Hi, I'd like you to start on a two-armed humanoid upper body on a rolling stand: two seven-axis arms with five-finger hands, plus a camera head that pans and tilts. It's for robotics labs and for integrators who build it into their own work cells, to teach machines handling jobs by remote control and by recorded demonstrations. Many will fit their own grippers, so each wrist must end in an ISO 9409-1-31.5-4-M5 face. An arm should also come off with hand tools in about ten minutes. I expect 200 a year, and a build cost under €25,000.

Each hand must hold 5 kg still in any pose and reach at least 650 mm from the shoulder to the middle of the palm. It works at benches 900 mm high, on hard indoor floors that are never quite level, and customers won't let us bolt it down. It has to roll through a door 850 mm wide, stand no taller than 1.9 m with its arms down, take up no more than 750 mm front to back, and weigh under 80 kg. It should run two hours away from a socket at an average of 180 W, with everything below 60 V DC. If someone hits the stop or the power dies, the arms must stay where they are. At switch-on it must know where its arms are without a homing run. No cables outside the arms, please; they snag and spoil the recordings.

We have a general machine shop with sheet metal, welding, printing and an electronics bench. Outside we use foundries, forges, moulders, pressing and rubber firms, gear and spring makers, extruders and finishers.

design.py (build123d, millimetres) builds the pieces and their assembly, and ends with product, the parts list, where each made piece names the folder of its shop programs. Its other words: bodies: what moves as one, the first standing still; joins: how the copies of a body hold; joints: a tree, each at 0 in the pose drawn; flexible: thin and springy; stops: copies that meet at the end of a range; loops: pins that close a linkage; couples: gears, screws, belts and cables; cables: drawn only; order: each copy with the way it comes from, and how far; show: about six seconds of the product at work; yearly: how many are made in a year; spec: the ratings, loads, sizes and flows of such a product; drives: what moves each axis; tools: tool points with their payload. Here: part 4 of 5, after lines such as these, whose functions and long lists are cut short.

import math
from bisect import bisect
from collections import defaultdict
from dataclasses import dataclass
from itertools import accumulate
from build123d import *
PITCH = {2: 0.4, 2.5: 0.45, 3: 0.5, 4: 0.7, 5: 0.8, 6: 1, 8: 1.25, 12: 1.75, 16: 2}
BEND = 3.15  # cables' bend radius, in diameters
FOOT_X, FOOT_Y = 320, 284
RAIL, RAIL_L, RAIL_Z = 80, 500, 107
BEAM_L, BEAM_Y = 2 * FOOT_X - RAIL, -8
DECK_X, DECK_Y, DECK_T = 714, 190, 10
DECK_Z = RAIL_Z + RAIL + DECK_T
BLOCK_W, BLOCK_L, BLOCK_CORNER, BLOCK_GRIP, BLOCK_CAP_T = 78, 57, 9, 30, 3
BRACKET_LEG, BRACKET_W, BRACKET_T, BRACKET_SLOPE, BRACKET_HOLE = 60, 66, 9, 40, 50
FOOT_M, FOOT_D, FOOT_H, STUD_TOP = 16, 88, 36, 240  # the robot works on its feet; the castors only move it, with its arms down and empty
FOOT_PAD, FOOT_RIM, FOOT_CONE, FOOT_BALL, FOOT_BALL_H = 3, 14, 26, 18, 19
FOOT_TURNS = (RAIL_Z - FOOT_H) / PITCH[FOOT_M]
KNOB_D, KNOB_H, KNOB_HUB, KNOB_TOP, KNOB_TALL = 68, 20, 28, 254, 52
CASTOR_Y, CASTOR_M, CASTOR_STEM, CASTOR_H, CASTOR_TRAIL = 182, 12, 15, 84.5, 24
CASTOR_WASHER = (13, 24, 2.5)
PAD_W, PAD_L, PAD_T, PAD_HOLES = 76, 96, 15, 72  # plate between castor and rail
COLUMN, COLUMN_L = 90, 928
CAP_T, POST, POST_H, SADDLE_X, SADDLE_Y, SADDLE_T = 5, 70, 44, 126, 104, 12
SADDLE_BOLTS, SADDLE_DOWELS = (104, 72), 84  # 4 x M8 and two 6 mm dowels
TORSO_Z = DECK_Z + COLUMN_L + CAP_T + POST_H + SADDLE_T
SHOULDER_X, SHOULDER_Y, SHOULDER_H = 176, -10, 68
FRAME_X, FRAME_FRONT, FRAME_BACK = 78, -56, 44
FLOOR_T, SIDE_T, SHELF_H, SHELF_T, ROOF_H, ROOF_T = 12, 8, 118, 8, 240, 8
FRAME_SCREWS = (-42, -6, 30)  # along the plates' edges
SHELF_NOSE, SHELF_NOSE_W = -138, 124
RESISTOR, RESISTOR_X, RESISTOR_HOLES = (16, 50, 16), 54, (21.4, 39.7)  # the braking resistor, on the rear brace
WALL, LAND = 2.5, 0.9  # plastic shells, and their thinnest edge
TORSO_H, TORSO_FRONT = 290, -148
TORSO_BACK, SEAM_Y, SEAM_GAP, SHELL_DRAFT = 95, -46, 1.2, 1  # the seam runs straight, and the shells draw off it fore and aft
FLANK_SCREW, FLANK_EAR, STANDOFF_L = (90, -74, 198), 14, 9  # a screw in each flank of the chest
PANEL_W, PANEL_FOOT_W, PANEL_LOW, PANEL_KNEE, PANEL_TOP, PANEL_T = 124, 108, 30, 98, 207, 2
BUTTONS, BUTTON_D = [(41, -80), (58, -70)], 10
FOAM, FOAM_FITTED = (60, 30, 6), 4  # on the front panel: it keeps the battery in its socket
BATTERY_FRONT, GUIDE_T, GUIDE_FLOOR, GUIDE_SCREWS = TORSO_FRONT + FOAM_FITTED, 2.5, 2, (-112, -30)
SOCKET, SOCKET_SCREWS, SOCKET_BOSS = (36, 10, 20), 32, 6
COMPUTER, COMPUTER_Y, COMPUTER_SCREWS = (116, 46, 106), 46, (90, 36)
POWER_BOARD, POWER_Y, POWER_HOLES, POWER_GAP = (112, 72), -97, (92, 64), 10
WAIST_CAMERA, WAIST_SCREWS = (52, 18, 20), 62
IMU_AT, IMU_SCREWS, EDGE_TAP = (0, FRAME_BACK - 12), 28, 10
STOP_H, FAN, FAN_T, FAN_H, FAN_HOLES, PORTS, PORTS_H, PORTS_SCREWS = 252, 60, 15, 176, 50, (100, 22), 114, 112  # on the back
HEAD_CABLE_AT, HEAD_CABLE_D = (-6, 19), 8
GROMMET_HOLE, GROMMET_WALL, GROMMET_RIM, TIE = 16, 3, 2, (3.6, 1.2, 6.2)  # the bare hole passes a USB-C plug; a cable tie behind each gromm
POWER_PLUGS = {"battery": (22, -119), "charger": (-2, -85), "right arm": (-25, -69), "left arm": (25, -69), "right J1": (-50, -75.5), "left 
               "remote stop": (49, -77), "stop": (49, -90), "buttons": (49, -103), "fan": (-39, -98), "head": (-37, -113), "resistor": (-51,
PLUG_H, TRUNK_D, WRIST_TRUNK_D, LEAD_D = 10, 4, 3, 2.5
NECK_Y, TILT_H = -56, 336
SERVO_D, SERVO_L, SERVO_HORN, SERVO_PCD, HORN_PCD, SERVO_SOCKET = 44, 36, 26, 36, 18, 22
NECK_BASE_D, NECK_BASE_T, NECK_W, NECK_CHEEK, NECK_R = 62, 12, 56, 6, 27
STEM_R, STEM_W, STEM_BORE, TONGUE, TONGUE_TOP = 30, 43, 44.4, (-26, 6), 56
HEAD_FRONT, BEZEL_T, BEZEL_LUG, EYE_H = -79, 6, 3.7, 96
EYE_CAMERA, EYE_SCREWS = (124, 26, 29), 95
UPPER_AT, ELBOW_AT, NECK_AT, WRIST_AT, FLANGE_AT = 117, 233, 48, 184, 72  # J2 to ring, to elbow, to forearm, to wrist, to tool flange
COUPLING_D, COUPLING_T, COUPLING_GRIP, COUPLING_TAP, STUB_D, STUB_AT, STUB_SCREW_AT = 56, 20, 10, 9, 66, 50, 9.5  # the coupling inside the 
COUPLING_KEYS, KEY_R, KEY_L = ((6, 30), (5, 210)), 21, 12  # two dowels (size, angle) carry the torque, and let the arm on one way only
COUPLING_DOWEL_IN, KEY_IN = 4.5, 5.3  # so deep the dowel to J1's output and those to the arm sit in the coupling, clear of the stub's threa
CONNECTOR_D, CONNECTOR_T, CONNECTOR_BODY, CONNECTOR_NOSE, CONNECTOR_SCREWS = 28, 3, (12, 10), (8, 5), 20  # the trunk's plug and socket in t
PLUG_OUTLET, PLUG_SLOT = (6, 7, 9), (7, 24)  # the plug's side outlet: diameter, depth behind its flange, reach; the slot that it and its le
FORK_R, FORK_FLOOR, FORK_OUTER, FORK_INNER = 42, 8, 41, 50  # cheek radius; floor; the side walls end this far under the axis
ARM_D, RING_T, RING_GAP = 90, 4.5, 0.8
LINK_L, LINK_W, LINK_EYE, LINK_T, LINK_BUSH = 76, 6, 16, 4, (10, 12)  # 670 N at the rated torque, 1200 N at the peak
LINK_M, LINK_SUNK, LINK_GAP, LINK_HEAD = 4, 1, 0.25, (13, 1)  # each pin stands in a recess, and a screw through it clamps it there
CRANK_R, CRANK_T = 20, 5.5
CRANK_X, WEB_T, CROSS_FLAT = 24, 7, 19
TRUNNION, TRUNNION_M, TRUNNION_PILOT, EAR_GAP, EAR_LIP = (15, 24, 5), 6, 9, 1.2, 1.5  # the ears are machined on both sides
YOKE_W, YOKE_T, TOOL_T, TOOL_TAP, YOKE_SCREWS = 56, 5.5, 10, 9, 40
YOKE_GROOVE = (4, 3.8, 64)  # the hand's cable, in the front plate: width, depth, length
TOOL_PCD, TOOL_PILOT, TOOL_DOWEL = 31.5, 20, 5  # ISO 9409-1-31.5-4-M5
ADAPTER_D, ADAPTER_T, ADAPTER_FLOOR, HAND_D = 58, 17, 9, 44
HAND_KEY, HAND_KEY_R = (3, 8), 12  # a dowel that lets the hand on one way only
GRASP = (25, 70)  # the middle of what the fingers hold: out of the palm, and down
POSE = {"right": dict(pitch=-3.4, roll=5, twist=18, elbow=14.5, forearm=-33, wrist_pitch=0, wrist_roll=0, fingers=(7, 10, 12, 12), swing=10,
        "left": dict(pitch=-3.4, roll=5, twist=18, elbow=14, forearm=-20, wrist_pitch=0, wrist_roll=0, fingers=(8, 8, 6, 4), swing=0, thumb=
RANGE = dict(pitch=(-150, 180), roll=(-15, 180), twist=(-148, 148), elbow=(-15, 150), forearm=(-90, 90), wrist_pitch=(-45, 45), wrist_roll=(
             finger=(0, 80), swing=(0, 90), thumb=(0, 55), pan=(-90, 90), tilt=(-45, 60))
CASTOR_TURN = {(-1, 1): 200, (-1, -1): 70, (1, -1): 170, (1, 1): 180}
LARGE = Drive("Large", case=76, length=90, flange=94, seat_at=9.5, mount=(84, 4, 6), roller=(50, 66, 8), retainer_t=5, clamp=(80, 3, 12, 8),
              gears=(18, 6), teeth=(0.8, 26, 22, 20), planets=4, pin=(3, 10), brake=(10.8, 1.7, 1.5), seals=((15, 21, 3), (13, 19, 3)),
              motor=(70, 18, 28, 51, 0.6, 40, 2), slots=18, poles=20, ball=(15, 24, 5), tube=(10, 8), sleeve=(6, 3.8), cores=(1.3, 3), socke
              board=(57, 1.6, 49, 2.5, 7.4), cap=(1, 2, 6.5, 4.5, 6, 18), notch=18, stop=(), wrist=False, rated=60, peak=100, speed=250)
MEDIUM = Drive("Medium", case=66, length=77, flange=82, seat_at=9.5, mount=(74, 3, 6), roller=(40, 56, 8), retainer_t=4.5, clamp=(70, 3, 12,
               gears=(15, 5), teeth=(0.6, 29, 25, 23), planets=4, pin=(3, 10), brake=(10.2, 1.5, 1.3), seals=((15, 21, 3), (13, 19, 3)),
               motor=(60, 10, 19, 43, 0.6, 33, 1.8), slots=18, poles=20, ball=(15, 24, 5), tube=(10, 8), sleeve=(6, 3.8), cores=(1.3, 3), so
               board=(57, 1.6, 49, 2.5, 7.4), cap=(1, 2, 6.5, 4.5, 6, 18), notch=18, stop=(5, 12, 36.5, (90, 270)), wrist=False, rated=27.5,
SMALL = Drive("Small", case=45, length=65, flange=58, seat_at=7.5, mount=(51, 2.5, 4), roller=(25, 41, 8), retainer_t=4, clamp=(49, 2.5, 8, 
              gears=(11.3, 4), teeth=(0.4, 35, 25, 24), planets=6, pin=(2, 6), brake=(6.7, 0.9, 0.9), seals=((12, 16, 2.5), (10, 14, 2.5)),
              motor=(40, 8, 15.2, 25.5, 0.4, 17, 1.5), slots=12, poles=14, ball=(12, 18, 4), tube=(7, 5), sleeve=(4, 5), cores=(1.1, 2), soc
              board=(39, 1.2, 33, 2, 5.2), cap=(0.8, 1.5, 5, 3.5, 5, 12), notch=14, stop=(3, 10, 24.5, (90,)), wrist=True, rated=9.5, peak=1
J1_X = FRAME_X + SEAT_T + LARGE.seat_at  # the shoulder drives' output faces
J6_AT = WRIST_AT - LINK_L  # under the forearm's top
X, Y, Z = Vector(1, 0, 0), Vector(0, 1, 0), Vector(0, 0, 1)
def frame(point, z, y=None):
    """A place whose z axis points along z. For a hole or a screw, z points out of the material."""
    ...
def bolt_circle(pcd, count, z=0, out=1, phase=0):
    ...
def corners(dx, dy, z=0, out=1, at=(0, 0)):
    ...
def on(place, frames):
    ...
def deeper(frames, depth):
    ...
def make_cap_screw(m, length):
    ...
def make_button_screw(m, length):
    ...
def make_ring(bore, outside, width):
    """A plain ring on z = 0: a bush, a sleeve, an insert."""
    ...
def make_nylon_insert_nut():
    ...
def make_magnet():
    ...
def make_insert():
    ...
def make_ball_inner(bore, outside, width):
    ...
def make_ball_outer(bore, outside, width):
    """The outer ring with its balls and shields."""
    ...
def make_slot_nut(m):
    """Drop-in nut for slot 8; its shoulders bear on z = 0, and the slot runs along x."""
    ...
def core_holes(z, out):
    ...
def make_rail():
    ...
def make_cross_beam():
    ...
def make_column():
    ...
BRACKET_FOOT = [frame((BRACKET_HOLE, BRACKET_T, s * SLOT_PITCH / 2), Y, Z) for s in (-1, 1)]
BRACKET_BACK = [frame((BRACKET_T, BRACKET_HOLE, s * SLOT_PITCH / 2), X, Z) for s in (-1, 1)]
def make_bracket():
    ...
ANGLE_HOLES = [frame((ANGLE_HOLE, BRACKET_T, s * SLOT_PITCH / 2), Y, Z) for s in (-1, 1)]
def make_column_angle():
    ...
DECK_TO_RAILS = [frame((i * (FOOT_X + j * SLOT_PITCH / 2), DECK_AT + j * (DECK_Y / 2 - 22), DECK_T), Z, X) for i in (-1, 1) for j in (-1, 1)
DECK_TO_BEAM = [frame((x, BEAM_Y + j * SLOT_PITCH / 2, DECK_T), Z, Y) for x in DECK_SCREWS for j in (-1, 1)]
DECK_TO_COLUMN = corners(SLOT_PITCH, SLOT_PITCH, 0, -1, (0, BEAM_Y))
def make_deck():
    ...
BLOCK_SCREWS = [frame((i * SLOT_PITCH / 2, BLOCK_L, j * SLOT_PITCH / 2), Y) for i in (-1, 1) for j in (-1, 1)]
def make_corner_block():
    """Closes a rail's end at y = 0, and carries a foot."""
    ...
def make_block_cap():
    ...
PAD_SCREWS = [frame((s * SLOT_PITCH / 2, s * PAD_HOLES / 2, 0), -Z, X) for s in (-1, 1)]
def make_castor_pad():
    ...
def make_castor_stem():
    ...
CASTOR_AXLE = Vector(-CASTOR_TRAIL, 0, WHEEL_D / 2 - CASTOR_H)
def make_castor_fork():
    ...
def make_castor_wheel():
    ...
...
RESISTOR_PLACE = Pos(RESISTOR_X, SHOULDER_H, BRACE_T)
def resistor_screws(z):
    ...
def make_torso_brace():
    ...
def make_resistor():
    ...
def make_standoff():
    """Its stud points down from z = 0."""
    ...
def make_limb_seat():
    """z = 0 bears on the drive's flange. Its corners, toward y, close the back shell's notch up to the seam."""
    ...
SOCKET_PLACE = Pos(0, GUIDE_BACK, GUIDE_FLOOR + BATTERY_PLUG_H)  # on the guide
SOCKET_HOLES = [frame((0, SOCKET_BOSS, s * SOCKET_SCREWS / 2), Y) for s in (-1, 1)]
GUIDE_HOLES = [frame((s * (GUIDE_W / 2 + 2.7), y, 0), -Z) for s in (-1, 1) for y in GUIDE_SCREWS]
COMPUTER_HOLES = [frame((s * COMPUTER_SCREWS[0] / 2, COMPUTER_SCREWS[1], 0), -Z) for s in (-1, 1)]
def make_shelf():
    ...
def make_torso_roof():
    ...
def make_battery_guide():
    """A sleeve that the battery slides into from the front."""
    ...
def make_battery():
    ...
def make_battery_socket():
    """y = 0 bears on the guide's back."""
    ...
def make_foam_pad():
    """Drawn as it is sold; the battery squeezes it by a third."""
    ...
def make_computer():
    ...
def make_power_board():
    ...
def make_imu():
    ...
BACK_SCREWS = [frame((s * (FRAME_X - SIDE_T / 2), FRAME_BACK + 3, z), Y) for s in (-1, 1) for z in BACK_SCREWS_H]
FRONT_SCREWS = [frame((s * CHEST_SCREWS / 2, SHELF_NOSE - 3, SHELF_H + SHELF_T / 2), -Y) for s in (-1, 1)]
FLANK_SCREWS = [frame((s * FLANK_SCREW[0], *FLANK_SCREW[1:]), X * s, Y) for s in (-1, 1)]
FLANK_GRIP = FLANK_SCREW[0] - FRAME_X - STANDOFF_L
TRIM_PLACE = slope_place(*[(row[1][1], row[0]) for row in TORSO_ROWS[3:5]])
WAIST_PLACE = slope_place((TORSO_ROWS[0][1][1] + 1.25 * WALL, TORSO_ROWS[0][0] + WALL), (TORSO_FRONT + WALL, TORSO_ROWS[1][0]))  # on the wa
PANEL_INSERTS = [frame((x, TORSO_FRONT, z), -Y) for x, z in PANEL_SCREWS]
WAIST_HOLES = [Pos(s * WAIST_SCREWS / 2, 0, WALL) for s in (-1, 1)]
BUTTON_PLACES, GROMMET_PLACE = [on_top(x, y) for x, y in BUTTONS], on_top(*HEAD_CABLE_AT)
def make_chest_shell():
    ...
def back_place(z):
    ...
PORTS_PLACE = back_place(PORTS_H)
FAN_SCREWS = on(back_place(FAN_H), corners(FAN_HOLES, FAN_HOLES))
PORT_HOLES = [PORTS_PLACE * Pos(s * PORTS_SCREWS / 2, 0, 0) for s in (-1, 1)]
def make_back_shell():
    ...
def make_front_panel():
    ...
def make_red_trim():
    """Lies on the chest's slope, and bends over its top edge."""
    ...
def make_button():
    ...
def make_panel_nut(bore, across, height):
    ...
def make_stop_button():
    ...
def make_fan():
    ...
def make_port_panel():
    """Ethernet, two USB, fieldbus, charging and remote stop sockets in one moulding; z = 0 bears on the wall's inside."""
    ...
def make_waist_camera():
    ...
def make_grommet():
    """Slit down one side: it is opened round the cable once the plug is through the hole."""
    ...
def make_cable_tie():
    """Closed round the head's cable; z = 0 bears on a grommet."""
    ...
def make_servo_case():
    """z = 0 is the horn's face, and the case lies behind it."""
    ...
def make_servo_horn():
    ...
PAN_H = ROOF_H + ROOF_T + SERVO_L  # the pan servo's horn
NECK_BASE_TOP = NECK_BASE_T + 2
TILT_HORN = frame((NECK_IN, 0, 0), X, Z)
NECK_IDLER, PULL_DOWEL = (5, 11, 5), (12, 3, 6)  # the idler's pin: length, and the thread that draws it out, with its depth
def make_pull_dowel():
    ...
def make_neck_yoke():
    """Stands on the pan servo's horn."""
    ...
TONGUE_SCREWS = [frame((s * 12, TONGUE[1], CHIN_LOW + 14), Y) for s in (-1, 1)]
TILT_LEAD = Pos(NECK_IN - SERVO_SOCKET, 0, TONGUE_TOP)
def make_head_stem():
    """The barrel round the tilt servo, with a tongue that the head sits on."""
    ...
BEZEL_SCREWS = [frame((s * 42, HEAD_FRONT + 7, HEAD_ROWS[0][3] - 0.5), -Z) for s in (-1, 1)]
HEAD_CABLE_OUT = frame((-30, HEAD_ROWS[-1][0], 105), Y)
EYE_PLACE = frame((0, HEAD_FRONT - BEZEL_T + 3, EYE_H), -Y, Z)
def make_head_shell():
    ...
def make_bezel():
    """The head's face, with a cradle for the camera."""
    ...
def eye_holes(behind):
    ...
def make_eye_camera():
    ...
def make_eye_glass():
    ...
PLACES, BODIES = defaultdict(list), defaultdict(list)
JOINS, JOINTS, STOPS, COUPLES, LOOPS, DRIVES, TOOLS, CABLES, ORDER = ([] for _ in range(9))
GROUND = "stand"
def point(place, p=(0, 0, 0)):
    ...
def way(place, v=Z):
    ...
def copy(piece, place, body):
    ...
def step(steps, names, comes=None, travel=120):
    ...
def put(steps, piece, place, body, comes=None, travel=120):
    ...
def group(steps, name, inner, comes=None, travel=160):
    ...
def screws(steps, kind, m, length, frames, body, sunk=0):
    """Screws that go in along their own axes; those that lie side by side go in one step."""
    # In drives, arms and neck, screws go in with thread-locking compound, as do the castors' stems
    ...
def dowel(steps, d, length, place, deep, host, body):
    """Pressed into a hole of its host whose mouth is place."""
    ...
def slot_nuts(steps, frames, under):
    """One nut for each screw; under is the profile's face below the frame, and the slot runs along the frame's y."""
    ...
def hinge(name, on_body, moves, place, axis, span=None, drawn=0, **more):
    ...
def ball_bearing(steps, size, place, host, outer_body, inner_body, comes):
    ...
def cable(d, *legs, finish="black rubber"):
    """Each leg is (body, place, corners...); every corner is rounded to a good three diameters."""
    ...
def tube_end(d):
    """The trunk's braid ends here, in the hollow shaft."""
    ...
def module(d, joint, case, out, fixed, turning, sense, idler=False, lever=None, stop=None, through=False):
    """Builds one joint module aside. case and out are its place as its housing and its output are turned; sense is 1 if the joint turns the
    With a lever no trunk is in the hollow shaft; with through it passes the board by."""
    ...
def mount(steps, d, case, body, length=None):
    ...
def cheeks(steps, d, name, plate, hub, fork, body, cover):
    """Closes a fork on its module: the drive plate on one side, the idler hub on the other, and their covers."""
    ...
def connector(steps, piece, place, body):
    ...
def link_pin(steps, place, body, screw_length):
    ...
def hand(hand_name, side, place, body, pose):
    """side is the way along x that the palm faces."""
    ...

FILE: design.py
def arm(name, side, j1):
    """side is -1 for the right arm, which stands at -x. Returns the steps that build it aside, and its coupling's place."""
    pose = POSE[name]
    shoulder, fork, upper, elbow, forearm, cross, yoke = (f"{name} {link}" for link in ("shoulder", "fork", "upper arm", "elbow", "forearm", "wrist cross", "wrist yoke"))
    pitch, roll, twist, bend, spin, nod, wave = (f"{name} {axis}" for axis in ("shoulder pitch", "shoulder roll", "arm twist", "elbow pitch", "forearm twist", "wrist pitch", "wrist roll"))
    f1 = TORSO * Pos(side * SHOULDER_X, SHOULDER_Y, SHOULDER_H) * Rot(-pose["pitch"], 0, 0)
    f2 = f1 * Rot(0, -side * pose["roll"], 0)
    f3 = f2 * Pos(0, 0, -UPPER_AT) * Rot(0, 0, -side * pose["twist"])
    f4 = f3 * Pos(0, 0, -ELBOW_AT) * Rot(-pose["elbow"], 0, 0)
    f5 = f4 * Pos(ELBOW_FOOT.position) * Rot(0, 0, -side * pose["forearm"])
    f6 = f5 * Pos(0, 0, -WRIST_AT) * Rot(-pose["wrist_pitch"], 0, 0)
    f7 = f6 * Rot(0, side * pose["wrist_roll"], 0)
    for joint, parent, child, place, axis, key in ((pitch, GROUND, shoulder, f1, -X, "pitch"), (roll, shoulder, fork, f2, Y * -side, "roll"), (twist, fork, upper, f3, Z * -side, "twist"),
                                                   (bend, upper, elbow, f4, -X, "elbow"), (spin, elbow, forearm, f5, Z * -side, "forearm"),
                                                   (nod, forearm, cross, f6, -X, "wrist_pitch"), (wave, cross, yoke, f7, Y * side, "wrist_roll")):
        hinge(joint, parent, child, place, axis, RANGE[key], pose[key])
    barrel, forked = f1 * Rot(0, 180 * (side > 0), 0), f2 * Rot(0, 0, 180 * (side > 0))

    # J1, in the torso, with the coupling
    coupling = barrel * STUB
    case = TORSO * frame((side * J1_X, SHOULDER_Y, SHOULDER_H), X * -side, -Y)
    put(j1, "Limb seat", case * Pos(0, 0, LARGE.seat_at), GROUND, X * side)
    group(j1, pitch + " module", module(LARGE, pitch, case, coupling * Rot(0, 180, 0), GROUND, shoulder, side, through=True), X * side)
    mount(j1, LARGE, case, GROUND, 28)
    inner = []
    host = put(inner, "Limb coupling", coupling, shoulder)
    dowel(inner, LARGE.dowel, 10, coupling * carrier_pins(LARGE)[0], COUPLING_DOWEL_IN, host, shoulder)
    for size, (mouth,) in coupling_keys(1):
        dowel(inner, size, KEY_L, coupling * mouth, KEY_IN, host, shoulder)
    connector(inner, "Limb socket", coupling * Pos(0, 0, SOCKET_AT), shoulder)
    group(j1, name + " coupling", inner, X * side, 40)
    screws(j1, "Cap", 5, 20, on(coupling, output_holes(LARGE, COUPLING_T, 1)), shoulder, COUPLING_T - COUPLING_GRIP)

    # the wrist: J7 in its cross, the yoke and the tool flange
    wrist, crank, link = [], nod + " crank", nod + " link"
    put(wrist, "Wrist cross", f6, cross)
    front, rear, tool = f7 * frame((0, -SMALL.half, 0), -Y, Z), f7 * frame((0, SMALL.half + YOKE_GAP, 0), Y, Z), f7 * Pos(0, 0, -FLANGE_AT)
    group(wrist, wave + " module", module(SMALL, wave, f6 * J7_CASE, f7 * J7_CASE, cross, yoke, side, True), way(f6, -Y))
    mount(wrist, SMALL, f6 * J7_CASE, cross)
    rod = f5 * frame(point(f5.inverse() * f6 * CROSS_PIN) - X * LINK_GAP, -X, Y)
    inner = []
    eye = put(inner, "Wrist link", rod, link)
    for x in (0, LINK_L):
        JOINS.append([put(inner, "Link bush", rod * Pos(x, 0, 0), link, way(rod), 10), eye, "press"])
    group(wrist, link, inner, way(rod), 20)
    link_pin(wrist, f6 * CROSS_PIN, cross, 12)
    inner = []
    dowel(inner, SMALL.dowel, 6, front * carrier_pins(SMALL)[0], 3, put(inner, "Yoke front plate", front, yoke), yoke)
    group(wrist, name + " yoke front", inner, way(front), 20)
    screws(wrist, "Countersunk", 3, 22, on(front, output_holes(SMALL, YOKE_T, 1)), yoke)
    flange = put(wrist, "Tool flange", tool, yoke, way(tool, -Z), 40)
    screws(wrist, "Countersunk", 4, 12, on(front, YOKE_HOLES), yoke)
    put(wrist, "Yoke rear plate", rear, yoke, way(rear), 20)
    screws(wrist, "Countersunk", 4, 12, on(rear, YOKE_HOLES), yoke)

    # the forearm: J6 with its crank, the wrist, J5, and the elbow's barrel with J4
    lower = []
    casting = put(lower, "Forearm", f5, forearm)
    lever = f5 * Pos(0, 0, -J6_AT) * Rot(-pose["wrist_pitch"], 0, 0) * frame((-CRANK_X, 0, 0), -X, Y)
    group(lower, nod + " module", module(SMALL, nod, f5 * J6_CASE, lever * Rot(0, 180, 0), forearm, crank, -1, lever=crank), way(f5, -X))
    mount(lower, SMALL, f5 * J6_CASE, forearm, 10)
    inner = []
    host = put(inner, "Wrist crank", lever, crank)
    dowel(inner, SMALL.dowel, 6, lever * carrier_pins(SMALL)[0], 3, host, crank)
    group(lower, crank, inner, way(lever), 40)
    screws(lower, "Countersunk", 3, 22, on(lever, output_holes(SMALL, CRANK_T, 1)), crank)
    lower += [{"group": name + " wrist", "steps": wrist}, {"put": [f"@{name} wrist"], "path": [way(f5, Y * -3.5), way(f5, Z * -160)]}]
    for ear, stud in zip(EARS, CROSS_BOSSES):
        ball_bearing(lower, TRUNNION, f5 * ear, casting, forearm, cross, way(f5 * ear))
        put(lower, "Trunnion", f6 * stud, cross, way(f5 * ear), 30)
        screws(lower, "Countersunk", TRUNNION_M, 18, [f6 * stud * Pos(0, 0, TRUNNION_L)], cross)
    link_pin(lower, lever * CRANK_PIN, crank, 10)
    hinge(crank, forearm, crank, lever, Z)
    hinge(link, cross, link, rod, Z)
    LOOPS.append({"between": [link, crank], "at": point(rod, (LINK_L, 0, LINK_T / 2)), "axis": way(rod)})
    group(lower, spin + " module", module(SMALL, spin, f5 * J5_CASE, f4 * ELBOW_FOOT, forearm, elbow, -side, stop=0), way(f5))
    mount(lower, SMALL, f5 * J5_CASE, forearm)
    for turned in BOTH_SIDES:
        put(lower, "Forearm cover", f5 * turned, forearm, way(f5 * turned, X), 20)
        screws(lower, "Countersunk", 2.5, 10, on(f5 * turned, deeper(HATCH_LUGS, -6)), forearm)
    inner = []
    dowel(inner, SMALL.dowel, 8, f4 * ELBOW_FOOT * carrier_pins(SMALL, 0, 1)[0], 4, put(inner, "Elbow housing", f4, elbow), elbow)
    group(lower, name + " elbow barrel", inner, way(f4), 30)
    screws(lower, "Cap", 3, 25, on(f4 * ELBOW_FOOT, output_holes(SMALL, -ELBOW_GRIP)), elbow)
    plate, hub = on(f3, ELBOW_CHEEKS)
    group(lower, bend + " module", module(MEDIUM, bend, f4 * J4_CASE, plate * Rot(180, 0, 0), elbow, upper, 1, True), way(f4, -X))
    mount(lower, MEDIUM, f4 * J4_CASE, elbow)

    # the upper arm with J3, the fork, and the shoulder's barrel with J2
    steps = []
    casting = put(steps, "Upper arm", f3, upper)
    group(steps, name + " lower arm", lower, way(f3, -Z), 120)
    cheeks(steps, MEDIUM, bend, plate, hub, casting, upper, "Elbow cap")
    group(steps, twist + " module", module(MEDIUM, twist, f3 * J3_CASE, forked * FORK_FOOT, upper, fork, -side, stop=int(side < 0)), way(f3))
    mount(steps, MEDIUM, f3 * J3_CASE, upper)
    put(steps, "Arm insert", f3, upper, way(f3, (0, -0.75, 0.66)), 90)
    screws(steps, "Countersunk", 2.5, 8, on(f3, INSERT_SCREWS), upper)
    JOINS.append([put(steps, "Red ring", f3 * Pos(0, 0, -RING_T - RING_GAP), upper, way(f3), 20), casting, "glue"])
    inner = []
    casting = put(inner, "Shoulder fork", forked, fork)
    dowel(inner, MEDIUM.dowel, 8, forked * FORK_FOOT * carrier_pins(MEDIUM, 0, 1)[0], 4, casting, fork)
    group(steps, fork, inner, way(f2), 30)
    screws(steps, "Countersunk", 4, 16, on(forked * FORK_FOOT, output_holes(MEDIUM, -FORK_FLOOR)), fork)
    inner = []
    put(inner, "Shoulder housing", barrel, shoulder)
    connector(inner, "Limb plug", coupling * frame((0, 0, COUPLING_T), -Z, Y), shoulder)
    plate, hub = on(forked, FORK_CHEEKS)[::-side]
    group(inner, roll + " module", module(LARGE, roll, barrel * J2_CASE, plate * Rot(180, 0, 0), shoulder, fork, -side, True), way(f1, -Y))
    mount(inner, LARGE, barrel * J2_CASE, shoulder)
    group(steps, name + " shoulder barrel", inner, way(f2), 120)
    cheeks(steps, LARGE, roll, plate, hub, casting, fork, "Cheek cover")

    # the hand
    inner = []
    host = put(inner, "Hand adapter", tool, yoke)
    dowel(inner, TOOL_DOWEL, 10, tool * tool_dowel(0, 1)[0], 5, host, yoke)
    dowel(inner, *HAND_KEY, tool * HAND_KEY_PLACE, HAND_KEY[1] / 2, host, yoke)
    group(steps, name + " hand adapter", inner, way(tool, -Z), 30)
    screws(steps, "Cap", 5, 12, on(tool, tool_holes(-ADAPTER_FLOOR, -1)), yoke, 5.2)
    step(steps, hand(name, -side, tool * Pos(0, 0, -ADAPTER_T), yoke, pose), way(tool, -Z), 30)
    screws(steps, "Countersunk", 2.5, 12, on(tool, hand_screws(ADAPTER_D, -ADAPTER_FLOOR - 3.5)), yoke)
    TOOLS.append({"on": flange, "at": point(tool, (-side * GRASP[0], 0, -ADAPTER_T - GRASP[1])), "payload_kg": 5})

    # The trunk, 48 V and CAN from board to board, is loose cores in a braid. It twists along a hollow shaft at every joint but the wrist's pitch, where it lies in a loose loop.
    # Where a run meets a board's inner socket, its braid ends in the shaft, and the bare cores turn through an elbow that stands with the board. At J6 both runs share the outer plug.
    # Each run is threaded before its link is closed, and its plug's housing goes on after
    slot = [(0, 0, 6.6), (0, 18, 6.6), (0, 33, 3.2)]  # through a drive plate
    y, under = LARGE.plug[2] - LARGE.half, ELBOW_WAY + Z
    feed, own = power_plug(name + " arm"), power_plug(name + " J1")
    cable(TRUNK_D, (GROUND, TORSO, own, (own.X, own.Y, SHOULDER_H), (side * (J1_X - LARGE.plug[2]), own.Y, SHOULDER_H)), (GROUND, case, LARGE.plug))
    cable(TRUNK_D, (GROUND, TORSO, feed, (feed.X, feed.Y, 80), (side * 6, -48, 80), (side * 6, SHOULDER_Y, SHOULDER_H)), (GROUND, case, (0, 0, LARGE.board_top)),
          (shoulder, coupling, (0, 0, SOCKET_AT - CONNECTOR_BODY[1])))
    cable(TRUNK_D, (shoulder, barrel, (STUB_WAY, PLUG_OUTLET[2], 0), (STUB_WAY, y, 0)), (shoulder, barrel * J2_CASE, LARGE.plug))
    cable(TRUNK_D, (shoulder, barrel * J2_CASE, tube_end(LARGE)), (fork, plate, *slot, (0, 60, 3.2)), (fork, forked, (0, 0, -92)), (upper, f3 * J3_CASE, tube_end(MEDIUM)))
    window = Vector(MEDIUM.plug) + Y * 5  # at J3 the bare cores turn out through the end cap's window
    cable(MEDIUM.cores[0], (upper, f3 * J3_CASE, MEDIUM.plug, window, window + Z * 5))
    cable(TRUNK_D, (upper, f3 * J3_CASE, window + Z * 5, window + Z * 16), (upper, f3, (0, 22, -100), (-24, 31, -155)),
          (upper, f3 * ELBOW_CHEEKS[0], (0, 62, -4.5), (0, 37, 3.2), *slot[::-1]), (elbow, f4 * J4_CASE, tube_end(MEDIUM)))
    cable(WRIST_TRUNK_D, (elbow, f4 * J4_CASE, MEDIUM.plug), (elbow, f4, under + X * (MEDIUM.plug[2] - MEDIUM.half), under), (forearm, f5 * J5_CASE, tube_end(SMALL)))
    beside = Vector(0, BEND * WRIST_TRUNK_D + 4, 0) + SMALL.plug
    cable(WRIST_TRUNK_D, (forearm, f5 * J5_CASE, SMALL.plug, beside), (forearm, f5, (0, beside.Y, -78), (31, beside.Y, -84)), (forearm, f5 * J6_CASE * Pos(-1.8, 0), beside, SMALL.plug))
    cable(WRIST_TRUNK_D, (forearm, f5 * J6_CASE * Pos(1.8, 0), SMALL.plug, beside), (forearm, f5 * Pos(0, 0, -WRIST_AT), (30, 22, 50), (26, -20, 50), (5, -22, 50), (3, 10, 50)),
          (cross, f6 * J7_CASE, beside + Y * 7, SMALL.plug))
    y, low = -SMALL.half - 2.2, -YOKE_GROOVE[2]
    cable(WRIST_TRUNK_D, (cross, f6 * J7_CASE, tube_end(SMALL)), (yoke, f7, (0, y, 0), (0, y, low), (0, 0, low), (0, 0, -FLANGE_AT - ADAPTER_FLOOR - 6)))
    return steps, coupling


def power_plug(name):
    return Vector(*POWER_PLUGS[name], SHELF_H - POWER_GAP - 1.6 - PLUG_H)


def torso_cables():
    def to_power(d, name, lane, height, *start, shift=0):
        """From above the shelf: forward beside the battery, down past the shelf's nose, and up into a plug."""
        x, y, z = power_plug(name) + Y * shift
        low = z - BEND * d - 2
        cable(d, (GROUND, TORSO, *start, (lane, y, height), (lane, y, low), (x, y, low), (x, y, z)))

    top = SHELF_H + SHELF_T
    _, plug, middle = point(SOCKET_PLACE, (0, SOCKET[1] / 2, top))
    front, back = COMPUTER_Y - COMPUTER[1] / 2, COMPUTER_Y + COMPUTER[1] / 2
    inner, outer = SHELF_NOSE_W / 2 + 2.5, SIDE_X - 1.7  # the lanes between the battery and the side plates
    for height, shift in ((middle - 3, 3.6), (middle + 3, -3.6)):
        to_power(TRUNK_D, "battery", inner, height, (SOCKET[0] / 2, plug, height), (inner, plug, height), shift=shift)
    to_power(TRUNK_D, "computer", inner, top + 20, (56, front, top + 20), (inner, -10, top + 20), shift=4)
    to_power(LEAD_D, "stop", outer, 228, (0, TORSO_BACK - 28, STOP_H), (0, TORSO_BACK - 38, STOP_H), (outer, TORSO_BACK - 38, STOP_H), (outer, TORSO_BACK - 38, 234), (outer, 30, 228))
    to_power(LEAD_D, "fan", -outer, FAN_H, (-FAN / 2, TORSO_BACK - 12, FAN_H), (-52, TORSO_BACK - 12, FAN_H), (-outer, 64, FAN_H))
    pan, beside = Vector(0, NECK_Y + SERVO_D / 2 - 4, PAN_H - SERVO_SOCKET), HEAD_CABLE_AT[1] - (HEAD_CABLE_D + LEAD_D) / 2
    to_power(LEAD_D, "head", -inner, 218, pan - Z * 1.5, (0, -8, pan.Z - 1.5), (0, -8, 218), (-inner, -8, 218))
    cable(LEAD_D, (GROUND, TORSO, pan + Z * 1.5, (0, -20, pan.Z + 1.5), (HEAD_CABLE_AT[0], beside, pan.Z + 1.5), (HEAD_CABLE_AT[0], beside, pan.Z + 12)))  # on into the head cable's sleeve
    on_off, call = BUTTONS
    cable(LEAD_D, (GROUND, TORSO, (*on_off, TORSO_H - 16), (*on_off, 226), (12, plug, 226), (12, plug, middle + SOCKET[2] / 2)))
    to_power(LEAD_D, "buttons", outer, 222, (*call, TORSO_H - 16), (*call, 256))
    ports = TORSO_BACK - 24
    for d, name, lane, low, start in ((WRIST_TRUNK_D, "charger", -2, 84, [(-25, ports, PORTS_H - 6), (-25, 54, PORTS_H - 6)]), (LEAD_D, "remote stop", 2, 87, [(-10, ports, PORTS_H - 6), (-10, 54, PORTS_H - 6)]),
                                      (LEAD_D, "resistor", -6, 87, [(-RESISTOR_X, 55, SHOULDER_H + RESISTOR[1] / 2), (-RESISTOR_X, 55, 104)])):
        x, y, z = power_plug(name)  # forward between the shoulders' drives, through both braces
        cable(d, (GROUND, TORSO, *start, (lane, 54, low), *[(lane, y, low)] * (lane != x), (x, y, low), (x, y, z)))
    cable(WRIST_TRUNK_D, (GROUND, TORSO, (24, ports, PORTS_H - 4), (24, back - 6, PORTS_H - 4), (24, back - 6, top)))
    cable(LEAD_D, (GROUND, TORSO, (7, IMU_AT[1], FLOOR_T + 9), (7, IMU_AT[1], 40), (7, back - 6, 70), (7, back - 6, top)))
    cable(WRIST_TRUNK_D, (GROUND, TORSO * WAIST_PLACE, (-9, 0, -WAIST_CAMERA[2]), (-9, 0, -WAIST_CAMERA[2] - 12)), (GROUND, TORSO, (-9, -70, 50), (15, back - 6, 50), (15, back - 6, top)))


def bracket(steps, piece, place, foot_holes, foot_screw):
    put(steps, piece, place, GROUND, way(place, Vector(1, 1, 0).normalized()), 40)
    screws(steps, "Cap", 8, 20, on(place, BRACKET_BACK), GROUND)
    screws(steps, "Cap", 8, foot_screw, on(place, foot_holes), GROUND)

def stand():
    height = RAIL_Z + RAIL / 2
    deck = Pos(0, 0, DECK_Z - DECK_T)
    gussets = [Plane((i * BEAM_L / 2, BEAM_Y + j * RAIL / 2, height), x_dir=X * -i, z_dir=Z * -i * j).location for i in (-1, 1) for j in (-1, 1)]
    feet = [Plane((i * COLUMN / 2, BEAM_Y, DECK_Z), x_dir=X * i, z_dir=Y * -i).location for i in (-1, 1)]
    angles = [Plane((0, BEAM_Y + j * COLUMN / 2, DECK_Z), x_dir=Y * j, z_dir=X * j).location for j in (-1, 1)]
    along = lambda frames, run: [frame(f.position, way(f), run) for f in frames]
    put(ORDER, "Cross beam", frame((-BEAM_L / 2, BEAM_Y, height), X, Z), GROUND)
    slot_nuts(ORDER, on(deck, along(DECK_TO_BEAM, X)), DECK_T)
    slot_nuts(ORDER, [f for g in gussets for f in along(on(g, BRACKET_FOOT), X)], BRACKET_T)
    for i in (-1, 1):
        inner = []
        pads = [Pos(i * FOOT_X, j * CASTOR_Y, RAIL_Z - PAD_T) for j in (-1, 1)]
        put(inner, "Rail", frame((i * FOOT_X, -RAIL_L / 2, height), Y, Z), GROUND)
        slot_nuts(inner, [f for f in on(deck, along(DECK_TO_RAILS, Y)) if f.position.X * i > 0], DECK_T)
        slot_nuts(inner, [f for g in gussets for f in along(on(g, BRACKET_BACK), Y) if f.position.X * i > 0], BRACKET_T)
        slot_nuts(inner, [f for pad in pads for f in along(on(pad, PAD_SCREWS), Y)], PAD_T)
        for j, pad in zip((-1, 1), pads):
            corner = f"{'front' if j < 0 else 'rear'} {'right' if i < 0 else 'left'}"
            block = Pos(i * FOOT_X, j * RAIL_L / 2, height) * Rot(0, 0, 180 * (j < 0))
            host = put(inner, "Corner block", block, GROUND, Y * j)
            screws(inner, "Cap", 8, 50, on(block, BLOCK_SCREWS), GROUND, BLOCK_L - BLOCK_GRIP)
            JOINS.append([put(inner, "Block cap", block, GROUND, Y * j, 20), host, "press"])  # its pegs have crush ribs
            put(inner, "Castor pad", pad, GROUND, -Z)
            screws(inner, "Countersunk", 8, 25, on(pad, PAD_SCREWS), GROUND)
            stem = pad * Pos(0, 0, -CASTOR_WASHER[2])
            put(inner, "Washer M12", stem, GROUND, -Z, 10)
            fork = stem * Rot(0, 0, CASTOR_TURN[i, j])
            wheel = fork * frame(CASTOR_AXLE, Y)
            step(inner, [copy("Castor stem", stem, GROUND), copy("Castor fork", fork, corner + " castor"), copy("Castor wheel", wheel, corner + " wheel"), copy("Castor tyre", wheel, corner + " wheel")], -Z)
            hinge(corner + " castor", GROUND, corner + " castor", fork, Z)
            hinge(corner + " wheel", corner + " castor", corner + " wheel", wheel, Z)
            foot = Pos(i * FOOT_X, j * FOOT_Y, 0)
            step(inner, [stud := copy("Levelling foot", foot, corner + " foot"), copy("Foot base", foot, corner + " foot base"), copy("Foot pad", foot, corner + " foot base")], -Z, 160)
            put(inner, "Lock nut", foot * Pos(0, 0, KNOB_TOP - KNOB_TALL - 8), corner + " foot", Z, 60)
            put(inner, "Knob", foot * Pos(0, 0, KNOB_TOP - KNOB_TALL), corner + " foot", Z, 60)
            JOINTS.append({"name": corner + " foot", "type": "screw", "on": GROUND, "moves": corner + " foot", "at": foot.position, "axis": Z, "pitch": PITCH[FOOT_M], "range": [0, FOOT_TURNS * 360]})
            hinge(corner + " foot base", corner + " foot", corner + " foot base", foot * Pos(0, 0, FOOT_BALL_H), Z)
            # Drawn standing on the floor, with its castor 5 mm clear of it; a foot also screws 7 mm lower, to level the stand
            STOPS.append({"joint": corner + " foot", "at": FOOT_TURNS * 360, "between": [stud, host]})
        group(ORDER, "right rail" if i < 0 else "left rail", inner, X * i)
        for gusset in gussets[i + 1:i + 3]:
            bracket(ORDER, "Bracket", gusset, BRACKET_FOOT, 20)
    inner = []
    put(inner, "Column", Pos(0, BEAM_Y, DECK_Z), GROUND)
    slot_nuts(inner, [f for g in feet + angles for f in along(on(g, BRACKET_BACK), -Z)], BRACKET_T)
    put(inner, "Deck", deck, GROUND, -Z)
    screws(inner, "Countersunk", 8, 30, on(deck, DECK_TO_COLUMN), GROUND)
    for foot, angle in zip(feet, angles):
        bracket(inner, "Bracket", foot, BRACKET_FOOT, 18)
        bracket(inner, "Column angle", angle, ANGLE_HOLES, 18)
    group(ORDER, "deck and column", inner, Z)
    screws(ORDER, "Countersunk", 8, 20, on(deck, DECK_TO_RAILS + DECK_TO_BEAM), GROUND)
    top = Pos(0, BEAM_Y, DECK_Z + COLUMN_L)
    saddle = top * Pos(0, 0, CAP_T + POST_H)
    put(ORDER, "Column cap", top, GROUND, Z)
    put(ORDER, "Post", top * Pos(0, 0, CAP_T), GROUND, Z)
    host = put(ORDER, "Saddle", saddle, GROUND, Z)
    screws(ORDER, "Countersunk", 8, 80, on(saddle, core_holes(SADDLE_T, 1)), GROUND)
    for mouth in on(saddle, saddle_dowels(SADDLE_T, 1)):
        dowel(ORDER, 6, 16, mouth, 9, host, GROUND)
    return saddle


def torso(steps):
    """The frame with all that it carries."""
    put(steps, "Torso floor", TORSO, GROUND)
    sides = [TORSO * frame((SIDE_X if s > 0 else -FRAME_X, FRAME_Y, 0), X, Z) for s in (-1, 1)]
    for name, place in zip(("Right", "Left"), sides):
        put(steps, name + " torso side", place, GROUND, Z)
    screws(steps, "Countersunk", 4, 20, on(TORSO, edge_screws(0, -1)), GROUND)
    imu = TORSO * Pos(*IMU_AT, FLOOR_T)
    put(steps, "Inertial sensor", imu, GROUND, Z)
    screws(steps, "Cap", 3, 10, on(TORSO, deeper(IMU_HOLES, -2)), GROUND)
    for brace in (TORSO * frame((0, FRAME_FRONT, 0), -Y, Z), rear := TORSO * frame((0, FRAME_BACK, 0), Y, Z)):
        put(steps, "Torso brace", brace, GROUND, way(brace), 40)
        screws(steps, "Button", 4, 10, on(brace, BRACE_HOLES), GROUND)
    put(steps, "Braking resistor", rear * RESISTOR_PLACE, GROUND, Y, 40)
    screws(steps, "Cap", 3, 5, on(rear * RESISTOR_PLACE, resistor_screws(2)), GROUND)
    for place in on(TORSO, deeper(FLANK_SCREWS, FLANK_GRIP + STANDOFF_L)):
        put(steps, "Standoff", place, GROUND, way(place), 12)
    inner, shelf = [], TORSO * Pos(0, 0, SHELF_H)
    put(inner, "Shelf", shelf, GROUND)
    put(inner, "Computer", shelf * Pos(0, COMPUTER_Y, SHELF_T), GROUND, Z)
    screws(inner, "Countersunk", 4, 14, on(shelf, COMPUTER_HOLES), GROUND)
    bay, guide = [], shelf * Pos(0, 0, SHELF_T)
    put(bay, "Battery guide", guide, GROUND)
    put(bay, "Battery socket", guide * SOCKET_PLACE, GROUND, Y, 20)
    screws(bay, "Tapping", 2.9, 9.5, on(guide * SOCKET_PLACE, deeper(SOCKET_HOLES, -3)), GROUND)
    group(inner, "battery bay", bay, Z)
    screws(inner, "Tapping", 2.9, 16, on(shelf, GUIDE_HOLES), GROUND)
    posts = on(shelf, corners(*POWER_HOLES, 0, -1, (0, POWER_Y)))
    step(inner, [copy("Spacer", f, GROUND) for f in posts], -Z, 20)
    put(inner, "Power board", shelf * frame((0, POWER_Y, -POWER_GAP), -Z, Y), GROUND, -Z)
    screws(inner, "Cap", 3, 16, deeper(posts, -POWER_GAP - 1.6), GROUND)
    group(steps, "shelf", inner, Z, 160)
    screws(steps, "Countersunk", 4, 16, [TORSO * frame((s * FRAME_X, y, SHELF_H + SHELF_T / 2), X * s) for s in (-1, 1) for y in FRAME_SCREWS], GROUND)
    inner, roof, pan = [], TORSO * Pos(0, 0, ROOF_H), TORSO * Pos(0, NECK_Y, PAN_H)
    put(inner, "Torso roof", roof, GROUND)
    servo(inner, "head pan", pan, GROUND, "neck")
    screws(inner, "Countersunk", 3, 12, on(roof, PAN_SCREWS), GROUND)
    group(steps, "roof", inner, Z)
    screws(steps, "Countersunk", 4, 16, on(roof, edge_screws(ROOF_T, 1)), GROUND)


def grommet(steps, place, shell, body):
    JOINS.append([put(steps, "Grommet", place, body, way(place), 20), shell, "snap"])
    steps.append({"put": [copy("Cable tie", place * Pos(0, 0, -GROMMET_WALL - GROMMET_RIM), body)], "in_place": "tied"})


def servo(steps, joint, place, fixed, turning):
    unit = [copy("Head servo case", place, fixed), copy("Head servo horn", place, turning)]
    step(steps, unit, way(place), 60)
    DRIVES.append({"joint": joint, "by": unit, "rated": 1.5, "peak": 4, "speed": 180})


def back_shell(steps):
    inner = []
    shell = put(inner, "Back shell", TORSO, GROUND)
    stop = TORSO * back_place(STOP_H)
    put(inner, "Stop button", stop, GROUND, Y, 60)
    put(inner, "Stop button nut", stop * Pos(0, 0, -WALL), GROUND, -Y, 60)
    put(inner, "Fan", TORSO * back_place(FAN_H) * Pos(0, 0, -WALL), GROUND, -Y)
    put(inner, "Port panel", TORSO * PORTS_PLACE * Pos(0, 0, -WALL), GROUND, -Y)
    screws(inner, "Button", 4, 25, on(TORSO, FAN_SCREWS), GROUND)
    step(inner, [copy("Nut M4", f * Rot(180, 0, 0), GROUND) for f in on(TORSO, deeper(FAN_SCREWS, WALL + FAN_T))], -Y, 15)
    screws(inner, "Button", 3, 8, on(TORSO, PORT_HOLES), GROUND)
    grommet(inner, TORSO * GROMMET_PLACE, shell, GROUND)
    group(steps, "back", inner, Y, 200)
    screws(steps, "Cap", 4, 10, on(TORSO, BACK_SCREWS), GROUND)


def chest():
    inner = []
    shell = put(inner, "Chest shell", TORSO, GROUND)
    for mouth in on(TORSO, PANEL_INSERTS):
        JOINS.append([put(inner, "Insert M3", mouth, GROUND, -Y, 10), shell, "press"])  # knurled, and melted in with a hot tip
    JOINS.append([put(inner, "Red trim", TORSO * TRIM_PLACE, GROUND, way(TRIM_PLACE), 10), shell, "glue"])
    put(inner, "Waist camera", TORSO * WAIST_PLACE, GROUND, -way(WAIST_PLACE), 40)
    screws(inner, "Countersunk", 2.5, 8, on(TORSO * WAIST_PLACE, WAIST_HOLES), GROUND)
    for place in on(TORSO, BUTTON_PLACES):
        put(inner, "Button", place, GROUND, way(place), 30)
        put(inner, "Button nut", place * Pos(0, 0, -WALL), GROUND, -way(place), 20)
    group(ORDER, "chest", inner, -Y)
    screws(ORDER, "Cap", 4, 10, on(TORSO, FRONT_SCREWS), GROUND)
    screws(ORDER, "Countersunk", 3, 8, on(TORSO, FLANK_SCREWS), GROUND)
    put(ORDER, "Battery", TORSO * Pos(0, BATTERY_FRONT, SHELF_H + SHELF_T + GUIDE_FLOOR), GROUND, -Y, 160)
    inner, door = [], TORSO * frame((0, TORSO_FRONT, 0), -Y, Z)
    panel = put(inner, "Front panel", door, GROUND)
    JOINS.append([put(inner, "Foam pad", door * Pos(0, SHELF_H + SHELF_T + FOAM[1] - 5), GROUND, Y, 10), panel, "glue"])
    group(ORDER, "battery door", inner, -Y, 20)
    screws(ORDER, "Button", 3, 6, on(TORSO, deeper(PANEL_INSERTS, -PANEL_T)), GROUND)


def head():
    pan, tilt = TORSO * Pos(0, NECK_Y, PAN_H), TORSO * Pos(0, NECK_Y, TILT_H)
    hinge("head pan", GROUND, "neck", pan, Z, RANGE["pan"])
    hinge("head tilt", "neck", "head", tilt, X, RANGE["tilt"])
    yoke = put(ORDER, "Neck yoke", pan, "neck", Z)
    screws(ORDER, "Countersunk", 3, 18, on(pan, bolt_circle(HORN_PCD, 4, NECK_BASE_TOP, 1, 45)), "neck")
    inner, back = [], tilt * frame((-STEM_W / 2, 0, 0), -X, Z)
    stem = put(inner, "Head stem", tilt, "head")
    servo(inner, "head tilt", tilt * TILT_HORN, "head", "neck")
    screws(inner, "Countersunk", 3, 12, on(back, bolt_circle(SERVO_PCD, 4, 0, 1, 45)), "head")
    ball_bearing(inner, NECK_IDLER, back * Pos(0, 0, -NECK_IDLER[2]), stem, "head", "neck", -X)
    group(ORDER, "head stem", inner, Z)
    screws(ORDER, "Countersunk", 3, 10, on(tilt * TILT_HORN, bolt_circle(HORN_PCD, 4, NECK_CHEEK, 1, 45)), "neck")
    JOINS.append([put(ORDER, "Pull dowel", tilt * frame((PULL_DOWEL[0] - NECK_W / 2, 0, 0), -X), "neck", -X, 16), yoke, "press"])
    inner, face = [], []
    shell = put(inner, "Head shell", tilt, "head")
    grommet(inner, tilt * HEAD_CABLE_OUT, shell, "head")
    put(face, "Bezel", tilt, "head")
    step(face, [copy("Head camera", tilt * EYE_PLACE, "head"), copy("Head camera glass", tilt * EYE_PLACE, "head")], -Y, 40)
    screws(face, "Cap", 4, 8, on(tilt * EYE_PLACE, eye_holes(4)), "head")
    group(inner, "face", face, -Y, 60)
    screws(inner, "Tapping", 2.2, 9.5, on(tilt, BEZEL_SCREWS), "head")
    group(ORDER, "head", inner, Z, 40)
    screws(ORDER, "Cap", 3, 10, on(tilt, deeper(TONGUE_SCREWS, -4)), "head")
    out, entry, socket = point(HEAD_CABLE_OUT), Vector(*HEAD_CABLE_AT, TORSO_H), point(EYE_PLACE, (-30, 0, -EYE_CAMERA[1]))
    loop = [("head", tilt, socket, Y), ("head", tilt, out - Y * 12, Y), ("head", tilt, out + Y * 6, Y), ("head", tilt, (-56, 148, 98), (-0.3, 0.9, -0.35)), ("head", tilt, (-66, 178, 60), (0, 0, -1)),
            (GROUND, TORSO, (-48, 76, 356), (0.4, -0.85, -0.3)), (GROUND, TORSO, entry + Z * 4, -Z), (GROUND, TORSO, (HEAD_CABLE_AT[0], COMPUTER_Y - COMPUTER[1] / 2 + 5, SHELF_H + SHELF_T + COMPUTER[2]), -Z)]
    CABLES.append({"d": HEAD_CABLE_D, "finish": "black rubber", "through": [[body, point(place, p), Vector(v).normalized()] for body, place, p, v in loop]})
    x = TILT_LEAD.position.X
    cable(LEAD_D, ("head", tilt, (x, 0, SERVO_D / 2 - 4), (x, 0, EYE_H), (socket.X + 6, -24, EYE_H), socket + Vector(6, 0, 0)))


TORSO = Pos(0, 0, TORSO_Z)
SADDLE = stand()
CORE = []
torso(CORE)
ARMS = {name: arm(name, side, CORE) for name, side in (("right", -1), ("left", 1))}
group(ORDER, "torso", CORE, Z, 40)
screws(ORDER, "Countersunk", 8, 22, on(SADDLE, corners(*SADDLE_BOLTS, 0, -1)), GROUND)
head()
torso_cables()
for arm_name, (arm_steps, arm_coupling) in ARMS.items():
    group(ORDER, arm_name + " arm", arm_steps, way(arm_coupling), 40)
    screws(ORDER, "Countersunk", 5, 12, on(arm_coupling, stub_screws(STUB_D)), arm_name + " shoulder")
back_shell(ORDER)
chest()


def copies(name, piece):
    return [place * piece for place in PLACES[name]]


def female(frames, m, depth, pitch=None):
    return [{"male": False, "d": m, "pitch": pitch or PITCH[m], "from": f.position, "to": point(f, (0, 0, -depth))} for f in frames]


def both(**moves):
    return {f"{side} {joint.replace('_', ' ')}": angle for side in POSE for joint, angle in moves.items()}


if __name__ == "__main__":
    assembly = Compound(children=[
        *copies("Rail", make_rail()),  # Rail
        *copies("Cross beam", make_cross_beam()),  # Cross beam
        *copies("Column", make_column()),  # Column
        *copies("Bracket", make_bracket()),  # Bracket
        *copies("Column angle", make_column_angle()),  # Column angle
        *copies("Deck", make_deck()),  # Deck
        *copies("Corner block", make_corner_block()),  # Corner block
        *copies("Castor pad", make_castor_pad()),  # Castor pad
        *copies("Column cap", make_column_cap()),  # Column cap
        *copies("Post", make_post()),  # Post
        *copies("Saddle", make_saddle()),  # Saddle
        *copies("Castor stem", make_castor_stem()),  # Castor stem
        *copies("Castor fork", make_castor_fork()),  # Castor fork
        *copies("Castor wheel", make_castor_wheel()),  # Castor wheel
        *copies("Castor tyre", make_castor_tyre()),  # Castor tyre
        *copies("Levelling foot", make_foot()),  # Levelling foot
        *copies("Foot base", make_foot_base()),  # Foot base
        *copies("Foot pad", make_foot_pad()),  # Foot pad
        *copies("Knob", make_knob()),  # Knob
        *copies("Block cap", make_block_cap()),  # Block cap
        *copies("Washer M12", make_ring(*CASTOR_WASHER)),  # Washer M12
        *copies("Lock nut", make_lock_nut()),  # Lock nut
        *copies("Slot nut M8", make_slot_nut(8)),  # Slot nut M8
        *copies("Torso floor", make_torso_floor()),  # Torso floor
        *copies("Right torso side", make_torso_side(-1)),  # Right torso side
        *copies("Left torso side", make_torso_side(1)),  # Left torso side
        *copies("Torso brace", make_torso_brace()),  # Torso brace
        *copies("Shelf", make_shelf()),  # Shelf
        *copies("Torso roof", make_torso_roof()),  # Torso roof
        *copies("Limb seat", make_limb_seat()),  # Limb seat
        *copies("Battery guide", make_battery_guide()),  # Battery guide
        *copies("Chest shell", make_chest_shell()),  # Chest shell
        *copies("Back shell", make_back_shell()),  # Back shell
        *copies("Front panel", make_front_panel()),  # Front panel
        *copies("Red trim", make_red_trim()),  # Red trim
        *copies("Power board", make_power_board()),  # Power board
        *copies("Braking resistor", make_resistor()),  # Braking resistor
        *copies("Battery", make_battery()),  # Battery
        *copies("Battery socket", make_battery_socket()),  # Battery socket
        *copies("Foam pad", make_foam_pad()),  # Foam pad
        *copies("Computer", make_computer()),  # Computer
        *copies("Inertial sensor", make_imu()),  # Inertial sensor
        *copies("Spacer", make_ring(3.2, 6, POWER_GAP)),  # Spacer
        *copies("Standoff", make_standoff()),  # Standoff
        *copies("Stop button", make_stop_button()),  # Stop button
        *copies("Stop button nut", make_panel_nut(16, 19, 4)),  # Stop button nut
        *copies("Button", make_button()),  # Button
        *copies("Button nut", make_panel_nut(BUTTON_D, 13, 2.5)),  # Button nut
        *copies("Fan", make_fan()),  # Fan
        *copies("Nut M4", make_nylon_insert_nut()),  # Nut M4
        *copies("Port panel", make_port_panel()),  # Port panel
        *copies("Waist camera", make_waist_camera()),  # Waist camera
        *copies("Grommet", make_grommet()),  # Grommet
        *copies("Cable tie", make_cable_tie()),  # Cable tie
        *copies("Magnet", make_magnet()),  # Magnet
        *copies("Insert M3", make_insert()),  # Insert M3
        *copies("Head servo case", make_servo_case()),  # Head servo case
        *copies("Head servo horn", make_servo_horn()),  # Head servo horn
        *copies("Pull dowel", make_pull_dowel()),  # Pull dowel
        *copies("Neck yoke", make_neck_yoke()),  # Neck yoke
        *copies("Head stem", make_head_stem()),  # Head stem
        *copies("Head shell", make_head_shell()),  # Head shell
        *copies("Bezel", make_bezel()),  # Bezel
        *copies("Head camera", make_eye_camera()),  # Head camera
        *copies("Head camera glass", make_eye_glass()),  # Head camera glass
        *copies("Large housing", make_housing(LARGE)),  # Large housing
        *copies("Large retainer", make_retainer(LARGE)),  # Large retainer
        *copies("Large output flange", make_output_flange(LARGE)),  # Large output flange
        *copies("Large wire tube", make_wire_tube(LARGE)),  # Large wire tube
        *copies("Large front shield", make_front_shield(LARGE)),  # Large front shield
        *copies("Large rear shield", make_rear_shield(LARGE)),  # Large rear shield
        *copies("Large rotor shaft", make_rotor_shaft(LARGE)),  # Large rotor shaft
        *copies("Large end cap", make_end_cap(LARGE)),  # Large end cap
        *copies("Large ring gear", make_ring_gear(LARGE)),  # Large ring gear
        *copies("Large output ring", make_output_ring(LARGE)),  # Large output ring
        *copies("Large carrier", make_carrier(LARGE)),  # Large carrier
        *copies("Large sun", make_sun(LARGE)),  # Large sun
        *copies("Large stator", make_stator(LARGE)),  # Large stator
        *copies("Large windings", make_windings(LARGE)),  # Large windings
        *copies("Large rotor", make_rotor(LARGE)),  # Large rotor
        *copies("Large roller bearing outer", make_roller_outer(LARGE)),  # Large roller bearing outer
        *copies("Large roller bearing inner", make_roller_inner(LARGE)),  # Large roller bearing inner
        *copies("Large lip seal", make_lip_seal(*LARGE.seal)),  # Large lip seal
        *copies("Large brake magnet", make_brake_magnet(LARGE)),  # Large brake magnet
        *copies("Large brake disc", make_brake_disc(LARGE)),  # Large brake disc
        *copies("Large motor magnet ring", make_motor_magnet(LARGE)),  # Large motor magnet ring
        *copies("Large output magnet ring", make_output_magnet(LARGE)),  # Large output magnet ring
        *copies("Large cable sleeve", make_cable_sleeve(LARGE)),  # Large cable sleeve
        *copies("Wave washer 24", make_wave_washer(LARGE)),  # Wave washer 24
        *copies("Large heat pad", make_heat_pad(LARGE)),  # Large heat pad
        *copies("Medium housing", make_housing(MEDIUM)),  # Medium housing
        *copies("Medium retainer", make_retainer(MEDIUM)),  # Medium retainer
        *copies("Medium output flange", make_output_flange(MEDIUM)),  # Medium output flange
        *copies("Medium wire tube", make_wire_tube(MEDIUM)),  # Medium wire tube
        *copies("Medium front shield", make_front_shield(MEDIUM)),  # Medium front shield
        *copies("Medium rear shield", make_rear_shield(MEDIUM)),  # Medium rear shield
        *copies("Medium rotor shaft", make_rotor_shaft(MEDIUM)),  # Medium rotor shaft
        *copies("Medium end cap", make_end_cap(MEDIUM)),  # Medium end cap
        *copies("Medium ring gear", make_ring_gear(MEDIUM)),  # Medium ring gear
        *copies("Medium output ring", make_output_ring(MEDIUM)),  # Medium output ring
        *copies("Medium carrier", make_carrier(MEDIUM)),  # Medium carrier
        *copies("Medium sun", make_sun(MEDIUM)),  # Medium sun
        *copies("Medium stator", make_stator(MEDIUM)),  # Medium stator
        *copies("Medium windings", make_windings(MEDIUM)),  # Medium windings
        *copies("Medium rotor", make_rotor(MEDIUM)),  # Medium rotor
        *copies("Medium roller bearing outer", make_roller_outer(MEDIUM)),  # Medium roller bearing outer
        *copies("Medium roller bearing inner", make_roller_inner(MEDIUM)),  # Medium roller bearing inner
        *copies("Medium lip seal", make_lip_seal(*MEDIUM.seal)),  # Medium lip seal
        *copies("Medium brake magnet", make_brake_magnet(MEDIUM)),  # Medium brake magnet
        *copies("Medium brake disc", make_brake_disc(MEDIUM)),  # Medium brake disc
        *copies("Medium motor magnet ring", make_motor_magnet(MEDIUM)),  # Medium motor magnet ring
        *copies("Medium output magnet ring", make_output_magnet(MEDIUM)),  # Medium output magnet ring
        *copies("Medium cable sleeve", make_cable_sleeve(MEDIUM)),  # Medium cable sleeve
        *copies("Medium heat pad", make_heat_pad(MEDIUM)),  # Medium heat pad
        *copies("Small housing", make_housing(SMALL)),  # Small housing
        *copies("Small retainer", make_retainer(SMALL)),  # Small retainer
        *copies("Small output flange", make_output_flange(SMALL)),  # Small output flange
        *copies("Small wire tube", make_wire_tube(SMALL)),  # Small wire tube
        *copies("Small front shield", make_front_shield(SMALL)),  # Small front shield
        *copies("Small rear shield", make_rear_shield(SMALL)),  # Small rear shield
        *copies("Small rotor shaft", make_rotor_shaft(SMALL)),  # Small rotor shaft
        *copies("Small end cap", make_end_cap(SMALL)),  # Small end cap
        *copies("Small ring gear", make_ring_gear(SMALL)),  # Small ring gear
        *copies("Small output ring", make_output_ring(SMALL)),  # Small output ring
        *copies("Small carrier", make_carrier(SMALL)),  # Small carrier
        *copies("Small sun", make_sun(SMALL)),  # Small sun
        *copies("Small stator", make_stator(SMALL)),  # Small stator
        *copies("Small windings", make_windings(SMALL)),  # Small windings
        *copies("Small rotor", make_rotor(SMALL)),  # Small rotor
        *copies("Small roller bearing outer", make_roller_outer(SMALL)),  # Small roller bearing outer
        *copies("Small roller bearing inner", make_roller_inner(SMALL)),  # Small roller bearing inner
        *copies("Small lip seal", make_lip_seal(*SMALL.seal)),  # Small lip seal
        *copies("Small brake magnet", make_brake_magnet(SMALL)),  # Small brake magnet
        *copies("Small brake disc", make_brake_disc(SMALL)),  # Small brake disc
        *copies("Small motor magnet ring", make_motor_magnet(SMALL)),  # Small motor magnet ring
        *copies("Small output magnet ring", make_output_magnet(SMALL)),  # Small output magnet ring
        *copies("Small cable sleeve", make_cable_sleeve(SMALL)),  # Small cable sleeve
        *copies("Wave washer 18", make_wave_washer(SMALL)),  # Wave washer 18
        *copies("Small heat pad", make_heat_pad(SMALL)),  # Small heat pad
        *copies("Driver board", make_driver_board(LARGE)),  # Driver board
        *copies("Wrist driver board", make_driver_board(SMALL)),  # Wrist driver board
        *copies("Trunk bush", make_cable_bush(LARGE, TRUNK_D)),  # Trunk bush
        *copies("Trunk elbow", make_trunk_elbow(LARGE)),  # Trunk elbow
        *copies("Wrist trunk elbow", make_trunk_elbow(SMALL)),  # Wrist trunk elbow
        *copies("Shaft seal 15x21", make_lip_seal(*LARGE.seals[0])),  # Shaft seal 15x21
        *copies("Shaft seal 13x19", make_lip_seal(*LARGE.seals[1])),  # Shaft seal 13x19
        *copies("Shaft seal 12x16", make_lip_seal(*SMALL.seals[0])),  # Shaft seal 12x16
        *copies("Shaft seal 10x14", make_lip_seal(*SMALL.seals[1])),  # Shaft seal 10x14
        *copies("Bearing 15x24 outer", make_ball_outer(15, 24, 5)),  # Bearing 15x24 outer
        *copies("Bearing 15x24 inner", make_ball_inner(15, 24, 5)),  # Bearing 15x24 inner
        *copies("Bearing 12x18 outer", make_ball_outer(12, 18, 4)),  # Bearing 12x18 outer
        *copies("Bearing 12x18 inner", make_ball_inner(12, 18, 4)),  # Bearing 12x18 inner

        *copies("Bearing 30x37 outer", make_ball_outer(30, 37, 4)),  # Bearing 30x37 outer
        *copies("Bearing 30x37 inner", make_ball_inner(30, 37, 4)),  # Bearing 30x37 inner
        *copies("Bearing 17x23 outer", make_ball_outer(17, 23, 4)),  # Bearing 17x23 outer
        *copies("Bearing 17x23 inner", make_ball_inner(17, 23, 4)),  # Bearing 17x23 inner
        *copies("Bearing 5x11 outer", make_ball_outer(5, 11, 5)),  # Bearing 5x11 outer
        *copies("Bearing 5x11 inner", make_ball_inner(5, 11, 5)),  # Bearing 5x11 inner
        *copies("Limb coupling", make_limb_coupling()),  # Limb coupling
        *copies("Limb socket", make_limb_socket()),  # Limb socket
        *copies("Limb plug", make_limb_plug()),  # Limb plug
        *copies("Shoulder housing", make_shoulder_housing()),  # Shoulder housing
        *copies("Shoulder fork", make_shoulder_fork()),  # Shoulder fork
        *copies("Large drive plate", make_drive_plate(LARGE)),  # Large drive plate
        *copies("Medium drive plate", make_drive_plate(MEDIUM)),  # Medium drive plate
        *copies("Idler hub", make_idler_hub()),  # Idler hub
        *copies("Cheek cover", make_cheek_cover()),  # Cheek cover
        *copies("Red ring", make_red_ring()),  # Red ring
        *copies("Upper arm", make_upper_arm()),  # Upper arm
        *copies("Arm insert", make_arm_insert()),  # Arm insert
        *copies("Elbow cap", make_elbow_cap()),  # Elbow cap
        *copies("Elbow housing", make_elbow_housing()),  # Elbow housing
        *copies("Forearm", make_forearm()),  # Forearm
        *copies("Forearm cover", make_forearm_cover()),  # Forearm cover
        *copies("Wrist crank", make_crank()),  # Wrist crank
        *copies("Wrist link", make_wrist_link()),  # Wrist link
        *copies("Link pin", make_link_pin()),  # Link pin
        *copies("Link bush", make_ring(*LINK_BUSH, LINK_T)),  # Link bush
        *copies("Wrist cross", make_wrist_cross()),  # Wrist cross
        *copies("Trunnion", make_trunnion()),  # Trunnion
        *copies("Yoke front plate", make_yoke_front()),  # Yoke front plate
        *copies("Yoke rear plate", make_yoke_rear()),  # Yoke rear plate
        *copies("Tool flange", make_tool_flange()),  # Tool flange
        *copies("Hand adapter", make_hand_adapter()),  # Hand adapter
        *copies("Right palm", make_palm(1)),  # Right palm
        *copies("Left palm", make_palm(-1)),  # Left palm
        *copies("Thumb base", make_thumb_base()),  # Thumb base
        *copies("Finger bone", make_finger_bone()),  # Finger bone
        *copies("Finger tip", make_finger_tip()),  # Finger tip
        *copies("Finger link", make_finger_link()),  # Finger link
        *copies("Button screw M3x6", make_button_screw(3, 6)),  # Button screw M3x6
        *copies("Button screw M3x8", make_button_screw(3, 8)),  # Button screw M3x8
        *copies("Button screw M4x10", make_button_screw(4, 10)),  # Button screw M4x10
        *copies("Button screw M4x25", make_button_screw(4, 25)),  # Button screw M4x25
        *copies("Cap screw M2x5", make_cap_screw(2, 5)),  # Cap screw M2x5
        *copies("Cap screw M2.5x6", make_cap_screw(2.5, 6)),  # Cap screw M2.5x6
        *copies("Cap screw M2.5x8", make_cap_screw(2.5, 8)),  # Cap screw M2.5x8
        *copies("Cap screw M2.5x10", make_cap_screw(2.5, 10)),  # Cap screw M2.5x10
        *copies("Cap screw M2.5x12", make_cap_screw(2.5, 12)),  # Cap screw M2.5x12
        *copies("Cap screw M3x5", make_cap_screw(3, 5)),  # Cap screw M3x5
        *copies("Cap screw M3x10", make_cap_screw(3, 10)),  # Cap screw M3x10
